We keep getting asked for a weld-on gland for 1/4 inch metal-gasket face seal joints, from people who build gas panels for chip plants. They need to lift a valve or filter out sideways without cutting pipe. The lines carry nitrogen, argon, hydrogen, silane and dry chlorine, at up to 300 bar or under high vacuum, and are baked out empty at 200 °C. Gas-side surfaces must be Ra 0.15 µm or better, with no pockets. Helium leakage must stay below 1e-8 std cm³/s. Panels are packed, so keep it under 35 mm long, and shorter is better.

It has to fit what is already out there. The seal is a rounded ring, crest on a 7.85 mm circle and 0.4 mm proud, against a gasket 11.9 x 5.6 x 0.7 mm in annealed 316L, nickel or copper. The gasket retainer clips on an 11.4 mm diameter. The nut pushes 4.8 mm behind the crest. Nuts have a 9.1 mm bore and a 9/16-18 UNF thread (12.75 mm minor diameter), and the longest reaches 18 mm back from where it pushes. They get an eighth of a turn past finger-tight on steel, a quarter on copper. The other end butt-welds without filler to 6.35 x 0.89 mm 316L tube. Nuts go on first, and short pipe runs leave nowhere to park them, so they must sit on our part while the orbital head grips 5.5 mm of plain tube diameter beside the joint.

Plan on 100,000 a year at about €7 each to make. We're a precision machining firm with mills, lathes, grinders, presses, welding and a clean room. Outside firms do castings, forgings, powder parts, heat treatment, plating and surface finishing. Customers will want every piece traceable to its steel heat.

---

**What the joint asks of the gland**

The 9/16-18 thread has a pitch of 1.411 mm. An eighth of a turn closes the joint by 0.18 mm, so each of the two seal rings sinks at most 0.09 mm into a steel gasket. A quarter turn on copper gives at most 0.18 mm each.

The pressure end load on the 7.85 mm circle is 48.4 mm² x 30 MPa = 1.45 kN. The clamp force is much larger (decision 5) and governs the head. Pressure governs the thin weld end.

**Fitting a nut, a weld head and a seal into 35 mm**

1. *Length 30.5 mm.* The nut pushes 4.8 mm behind the crest and reaches another 18 mm. The weld head needs 5.5 mm beyond that, so the least length is 28.3 mm. At 30.5 mm, the back of a parked nut is 7.7 mm from the weld end. A stub with spare length to cut off and weld again would push the gland towards the 35 mm limit, where the bore is 7.6 diameters deep instead of 6.6. I give up the second weld for a shorter panel.

2. *A thick shank behind the head.* If the body stayed at 6.35 mm, a 9.1 mm nut could hang 1.4 mm off centre and push on one side of the head. A shank of 8.9 mm leaves 0.2 mm of play on diameter. Its plain cylinder is 16.9 mm long, so it guides a parked nut over nearly its whole length.

3. *One piece.* The alternative is a turned head welded to a cut tube with a sleeve for the shank. That saves chips, but it adds a weld in the gas path to make and inspect on every piece. It works against both the €7 and the cleanliness, so the gland is one solid.

**Sealing on a ring and nowhere else**

4. *Bead radius 0.8 mm.* At 0.09 mm deep, the contact is 2 x √(0.8² − 0.71²) = 0.74 mm wide. The round continues on the bore side to 0.11 mm below the crest, so a steel gasket touches only the round. Copper goes deeper and reaches the start of the flare, which leaves the round tangentially. The land behind the bead stays 0.31 mm clear of a steel gasket and 0.22 mm clear of copper, so it takes none of the force.

5. *Clamp force about 9 kN.* The contact ring is π x 7.85 x 0.74 = 18 mm². Annealed 316L yields near 170 MPa and resists indentation at about three times that, which gives roughly 9 kN. This is an estimate, to be tested. It is about six times the pressure end load.

6. *A 30° flare from bead to bore.* A flat floor level with the land would leave a 0.31 mm slot under a steel gasket, with a corner at the bead's foot where gas lingers. The flare has no such corner. It opens the slot to about 0.44 mm at the edge of the gasket's 5.6 mm hole and runs on into the bore.

**Taking the nut's thrust**

7. *Flange 12.65 mm.* It passes the 12.75 mm thread with 0.05 mm a side. After the 0.3 mm edge radius, the nut bears between 9.1 and 12.05 mm diameter. That is 49 mm², or 184 MPa at 9 kN. If the head stayed at the retainer's 11.4 mm, the same sum gives 27 mm² and about 340 MPa, just under the yield of the bar. The flange is 1.8 mm thick, which leaves a nose 2.6 mm long for the retainer, about 2 mm of it plain 11.4 mm diameter between the radii. About three quarters of the bearing area lies directly behind the nose, so the thin rim carries only a quarter of the thrust.

8. *A relief at the root of the flange.* A 0.25 mm root radius on the 8.9 mm shank would reach 9.4 mm diameter and hold the 9.1 mm nut off the flange. Cutting the root down to 8.6 mm would end the radius at 9.1 mm, which clears only a centred nut. Pushed fully off centre, a nut's edge stops at the 8.9 mm shank, 0.1 mm a side further in, and a sharp one would touch the radius. Nuts already in use aren't ours to change, so the root goes down to 8.3 mm. That ends the radius at 8.3 + 2 x 0.25 = 8.8 mm, 0.05 mm a side inside the shank. The relief is 1.5 mm wide and its 15° ramp lets an ordinary insert follow it.

**Steel and the weld end**

9. *316L bar, cold-drawn to 350 MPa yield.* It matches the tube, welds without filler and suits the dry gases. Drawn bar makes the bead harder than the annealed gasket, so the gasket takes the dent. It stays bare, so no plating or polymer is there to suffer in the bake-out.

10. *Stub 6.35 mm outside, 4.6 mm bore, 6.4 mm long.* The 0.875 mm wall meets the tube's 0.89 mm with a 0.015 mm step at the bore. About 6.1 mm is plain cylinder after the radii, enough for the weld head. The end is square, with 0.1 mm radii that only remove the burr. A short cone with a 0.4 mm root radius leads up to the shank.

11. *Pressure in the stub.* Hoop stress at the bore is p(ro² + ri²)/(ro² − ri²), or 3.21p. At 300 bar that is 96 MPa. Welding softens the drawn steel, so I use the 115 MPa the piping code allows for annealed 316L.

**Making 100,000 without pores or scratches**

12. *Turned from 14 mm bar.* Casting and metal powder moulding risk pores in the sealing ring and bore. Forging risks laps. A 30.5 mm slug weighs about 38 g and the gland 11 g. At €10 a kilo, the 27 g of chips cost about €0.27 of the €7, a small saving to set against the risk of a leak. Bar also keeps heat traceability simple: the heat's code is engraved on the shank before the gland leaves the bar. A number kept only with the bag would be lost once the gland is welded in. The strokes are 0.1 mm deep and lie near the flange, where drawing a male nut back 7 mm uncovers them. A female nut's threaded skirt reaches ahead of the face that pushes, so that nut must go back further by the skirt's length. Electropolishing comes later and cleans the cuts.

- First chucking: face and turn the stub, cone, shank, relief and flange; engrave the heat code and skim off its burr; drill and ream the bore to 4.53 mm; part off. Bore and stub share a chucking, so the wall is even at the weld.
- Second chucking: grip the shank; cut the flare, nose, land and bead. The last cut sweeps the crest in one pass from 8.6 to 7.1 mm diameter, which just covers the steel-gasket contact, so the joins between cuts fall at its edges.
- Bore: hone to 4.58 mm. One diameter, open at both ends, needs one reamer and one hone.
- Bead: polish along the ring to Ra 0.1 µm, never across it.
- All over: electropolish, about 0.01 mm a face, which brings the bore to 4.60 mm and Ra 0.13 µm. Outside sizes are turned 0.02 mm over to allow for it. Then passivate.
- Clean room: wash, rinse in deionised water, dry with nitrogen, cap and double-bag.

Only bar and packaging are bought in; electropolishing and passivation go to an outside firm. Nuts, gaskets and retainers are the customer's.

**On the customer's panel**

1. Cut, face and deburr the tube.
2. Slide the nut on from the weld end, thread toward the head. It cannot pass the flange.
3. Purge with argon and weld.
4. Inspect both beads and fit a new gasket.
5. Close finger-tight, mark the nuts and turn the set angle.
6. Test with helium.

**Check against the brief**

- Length under 35 mm: met, 30.5 mm.
- Lifting parts out sideways: met at the seal, where nothing stands ahead of the bead and the pipes need only spring apart by its dent, 0.09 mm in steel or 0.18 mm in copper. A female nut must first draw back until its skirt is behind the crest. The gland gives the longest nut 7.7 mm for that; any tube length needed beyond it is to be worked out from the skirt's length before release.
- 300 bar: met at room temperature. Even with the wall 0.05 mm thin, hoop stress is 103 MPa against 115. The nominal wall would support a 351 bar rating at 113 MPa, but a wall 0.05 mm thin would then see 120 MPa. So the gland is rated at 300 bar, which is all the brief asks.
- Nuts, thread, retainer, gasket and tube: met at the nominal sizes above, even with a sharp-edged nut sitting off centre. The flange has only 0.05 mm a side inside the thread, so it must not finish oversize.
- Nut parked during welding: met, with about 6.1 mm of plain tube diameter against 5.5 mm, all of it clear of the nut.
- Gas-side Ra 0.15 µm: the bore is specified at 0.13 µm, to be measured. The flare is turned, not honed, and has no figure yet; it must be given the same one.
- No pockets: met in the gland; the bore has no step and the flare is open to it.
- Helium leakage and high vacuum: to be tested.
- Bake-out at 200 °C: met by the gland, which is bare 316L; the closed joint is to be leak-tested after a bake.
- Listed gases: met by 316L while they stay dry; moisture must be purged out.
- Heat traceability: met by the code engraved on the shank, as long as the lathe is set to the code of the bar it is fed. The engraving adds a marking step to the €7.
- €7 at 100,000 a year: not costed; machine times and the outside firm's price are still needed, for the cost and for the capacity. One piece, stock bar, two chuckings and a single-diameter bore serve it.

Weak spots, which I accept:

- There is no hard stop, so overtightening flattens the bead.
- A radial scratch across the bead scraps the gland, and the short stub means a new one must be welded in.

design.py (build123d, millimetres) builds the pieces and their assembly, and ends with product, the parts list, where each made piece names the folder of its shop programs. Its other words: bodies: what moves as one, the first standing still; order: each copy with the way it comes from, and how far; part_of: the larger machine; yearly: how many are made in a year; spec: the ratings, loads, sizes and flows of such a product.

FILE: design.py
"""Face seal gland, 1/4 in, long shank, tube butt weld."""
from math import atan2, cos, degrees, radians, sin, sqrt, tan

from build123d import *


LENGTH = 30.5
BORE_D = 4.6
STUB_D, STUB_LENGTH = 6.35, 6.4  # butt weld to tube 1/4 x 0.035 in; the end stays square
CONE_ANGLE = 30  # from a plane square to the axis
SHANK_D = 8.9  # face seal 1/4: runs in the nut's 9.1 bore
FLANGE_D, FLANGE_WIDTH = 12.65, 1.8  # face seal 1/4: passes the nut's 9/16-18 thread
HEAD_LENGTH = 4.8  # face seal 1/4: from the bead's crest to the back of the flange
NOSE_D = 11.4  # face seal 1/4: takes the gasket retainer
BEAD_D, BEAD_HEIGHT, BEAD_R = 7.85, 0.4, 0.8  # face seal 1/4: sinks into the gasket
FLARE_ANGLE = 30  # from the gasket's plane, runs from the bead into the bore
RELIEF_WIDTH, RELIEF_DEPTH, RELIEF_ANGLE = 1.5, 0.3, 15  # lets the nut sit flat on the flange, even off centre
EDGE_R = 0.3
WELD_EDGE_R = 0.1  # only takes the burr off the weld end, inside and outside
STUB_ROOT_R = 0.4
ROOT_R = 0.25  # in the relief
CODE_MIDDLE, CODE_DEPTH = 21, 0.1  # heat code, engraved on the shank
CODE = [  # a sample, HTL: each stroke's middle and size, along and across the shank
    (-2.175, 0, 0.25, 2), (-1.7, 0, 0.95, 0.25), (-1.225, 0, 0.25, 2),
    (0, 0.875, 1.2, 0.25), (0, 0, 0.25, 2),
    (1.225, 0, 0.25, 2), (1.7, -0.875, 1.2, 0.25),
]
BEAD_RA, BORE_RA = 0.1, 0.13  # micrometres at most, as sold; no radial scratch on the bead

CONE_TOP = STUB_LENGTH + (SHANK_D - STUB_D) / 2 * tan(radians(CONE_ANGLE))
FLANGE_BACK = LENGTH - HEAD_LENGTH
FLANGE_FRONT = FLANGE_BACK + FLANGE_WIDTH
LAND = LENGTH - BEAD_HEIGHT
RELIEF_D = SHANK_D - 2 * RELIEF_DEPTH
RELIEF_START = FLANGE_BACK - RELIEF_WIDTH
RELIEF_FLOOR = RELIEF_START + RELIEF_DEPTH / tan(radians(RELIEF_ANGLE))
BEAD_FOOT_D = BEAD_D + 2 * sqrt(BEAD_R**2 - (BEAD_R - BEAD_HEIGHT) ** 2)
FLARE_D = BEAD_D - 2 * BEAD_R * sin(radians(FLARE_ANGLE))
FLARE_TOP = LENGTH - BEAD_R * (1 - cos(radians(FLARE_ANGLE)))
FLARE_BOTTOM = FLARE_TOP - (FLARE_D - BORE_D) / 2 * tan(radians(FLARE_ANGLE))


def corners(sketch, *places):
    """The sketch's corners at the given (diameter, height) places."""
    return [sketch.vertices().sort_by_distance((d / 2, z))[0] for d, z in places]


def half_section():
    """Radius along x, height above the weld end along y."""
    with BuildSketch() as wall:
        with BuildLine():
            body = Polyline(
                (FLARE_D / 2, FLARE_TOP), (BORE_D / 2, FLARE_BOTTOM), (BORE_D / 2, 0),  # flare and bore
                (STUB_D / 2, 0), (STUB_D / 2, STUB_LENGTH),  # weld stub
                (SHANK_D / 2, CONE_TOP), (SHANK_D / 2, RELIEF_START),  # cone and shank
                (RELIEF_D / 2, RELIEF_FLOOR), (RELIEF_D / 2, FLANGE_BACK),  # relief
                (FLANGE_D / 2, FLANGE_BACK), (FLANGE_D / 2, FLANGE_FRONT),  # flange
                (NOSE_D / 2, FLANGE_FRONT), (NOSE_D / 2, LAND), (BEAD_FOOT_D / 2, LAND),  # nose and land
            )
            ThreePointArc(body @ 1, (BEAD_D / 2, LENGTH), body @ 0)  # sealing bead
        make_face()
        fillet(corners(wall, (SHANK_D, CONE_TOP), (FLANGE_D, FLANGE_BACK), (FLANGE_D, FLANGE_FRONT), (NOSE_D, LAND)), EDGE_R)
        fillet(corners(wall, (BORE_D, 0), (STUB_D, 0)), WELD_EDGE_R)
        fillet(corners(wall, (STUB_D, STUB_LENGTH)), STUB_ROOT_R)
        fillet(corners(wall, (RELIEF_D, FLANGE_BACK), (NOSE_D, FLANGE_FRONT), (BEAD_FOOT_D, LAND)), ROOT_R)
    return wall.sketch


def heat_code():
    """Cutter for the heat code, with a floor that follows the shank round."""
    with BuildPart(mode=Mode.PRIVATE) as cutter:
        with BuildSketch(Plane((0, 0, CODE_MIDDLE), x_dir=(0, 0, 1), z_dir=(-1, 0, 0))):
            for along, across, length, width in CODE:
                with Locations((along, across)):
                    Rectangle(length, width)
        extrude(amount=SHANK_D)
        Cylinder(SHANK_D / 2 - CODE_DEPTH, 2 * LENGTH, mode=Mode.SUBTRACT)
    return cutter.part


def make_gland():
    """Along z, from the weld end at 0 to the bead's crest."""
    with BuildPart() as gland:
        with BuildSketch(Plane.XZ):
            add(half_section())
        revolve(axis=Axis.Z)
        add(heat_code(), mode=Mode.SUBTRACT)
    return gland.part


SHANK_REST = CONE_TOP + EDGE_R * tan(radians(90 - CONE_ANGLE) / 2)
FLANGE_REST = FLANGE_BACK + EDGE_R
LEAN = atan2((FLANGE_D - SHANK_D) / 2, FLANGE_REST - SHANK_REST)
AXIS = Vector(cos(LEAN), 0, sin(LEAN))
WELD_END = Vector(0, 0, EDGE_R + (SHANK_D / 2 - EDGE_R) * cos(LEAN) - SHANK_REST * sin(LEAN))
SEAL_END = WELD_END + AXIS * LENGTH

if __name__ == "__main__":
    assembly = Compound(children=[
        Location(WELD_END, (0, 90 - degrees(LEAN), 0)) * make_gland(),  # Gland-1
    ])

RATED_BAR = 300  # at room temperature, even with the stub's wall 0.05 mm thin; less when hot
MIN_YIELD = 350  # MPa, cold-drawn bar: the bead is harder than the annealed gasket

product = {
    "name": "Face seal gland, 1/4 in, tube butt weld",
    "yearly": 100000,
    "part_of": "high-purity gas line",
    # cold-drawn to MIN_YIELD, electropolished and passivated
    "pieces": {"Gland": {"folder": "gland", "material": "stainless steel 316L", "finish": "polished stainless steel"}},
    "bodies": {"gland": ["Gland-1"]},
    "order": [{"put": ["Gland-1"]}],
    "spec": {
        "mates": [
            ["Gland-1", "face seal 1/4 female", SEAL_END, AXIS],  # the gland alone, for a male or female nut sold separately
            ["Gland-1", "tube 6.35", WELD_END, -AXIS],  # a short butt weld stub, which enters no coupling
        ],
        "vacuum": ["Gland-1"],
        "wetted": ["Gland-1"],
        "meets": ["N2", "Ar", "H2", "SiH4", "dry Cl2"],
        "mbar": 1e-9,
        "bar": RATED_BAR,
        "range_c": [20, 538],  # the gland in inert gas; nickel or copper gaskets and reactive gases allow less
        "grams": 11,
        "loads": [{"in": "Gland-1", "bar": RATED_BAR}],
        "flows": [{"of": "nitrogen", "bar": RATED_BAR, "in": WELD_END + AXIS, "out": SEAL_END - AXIS, "bore": BORE_D}],
    },
}
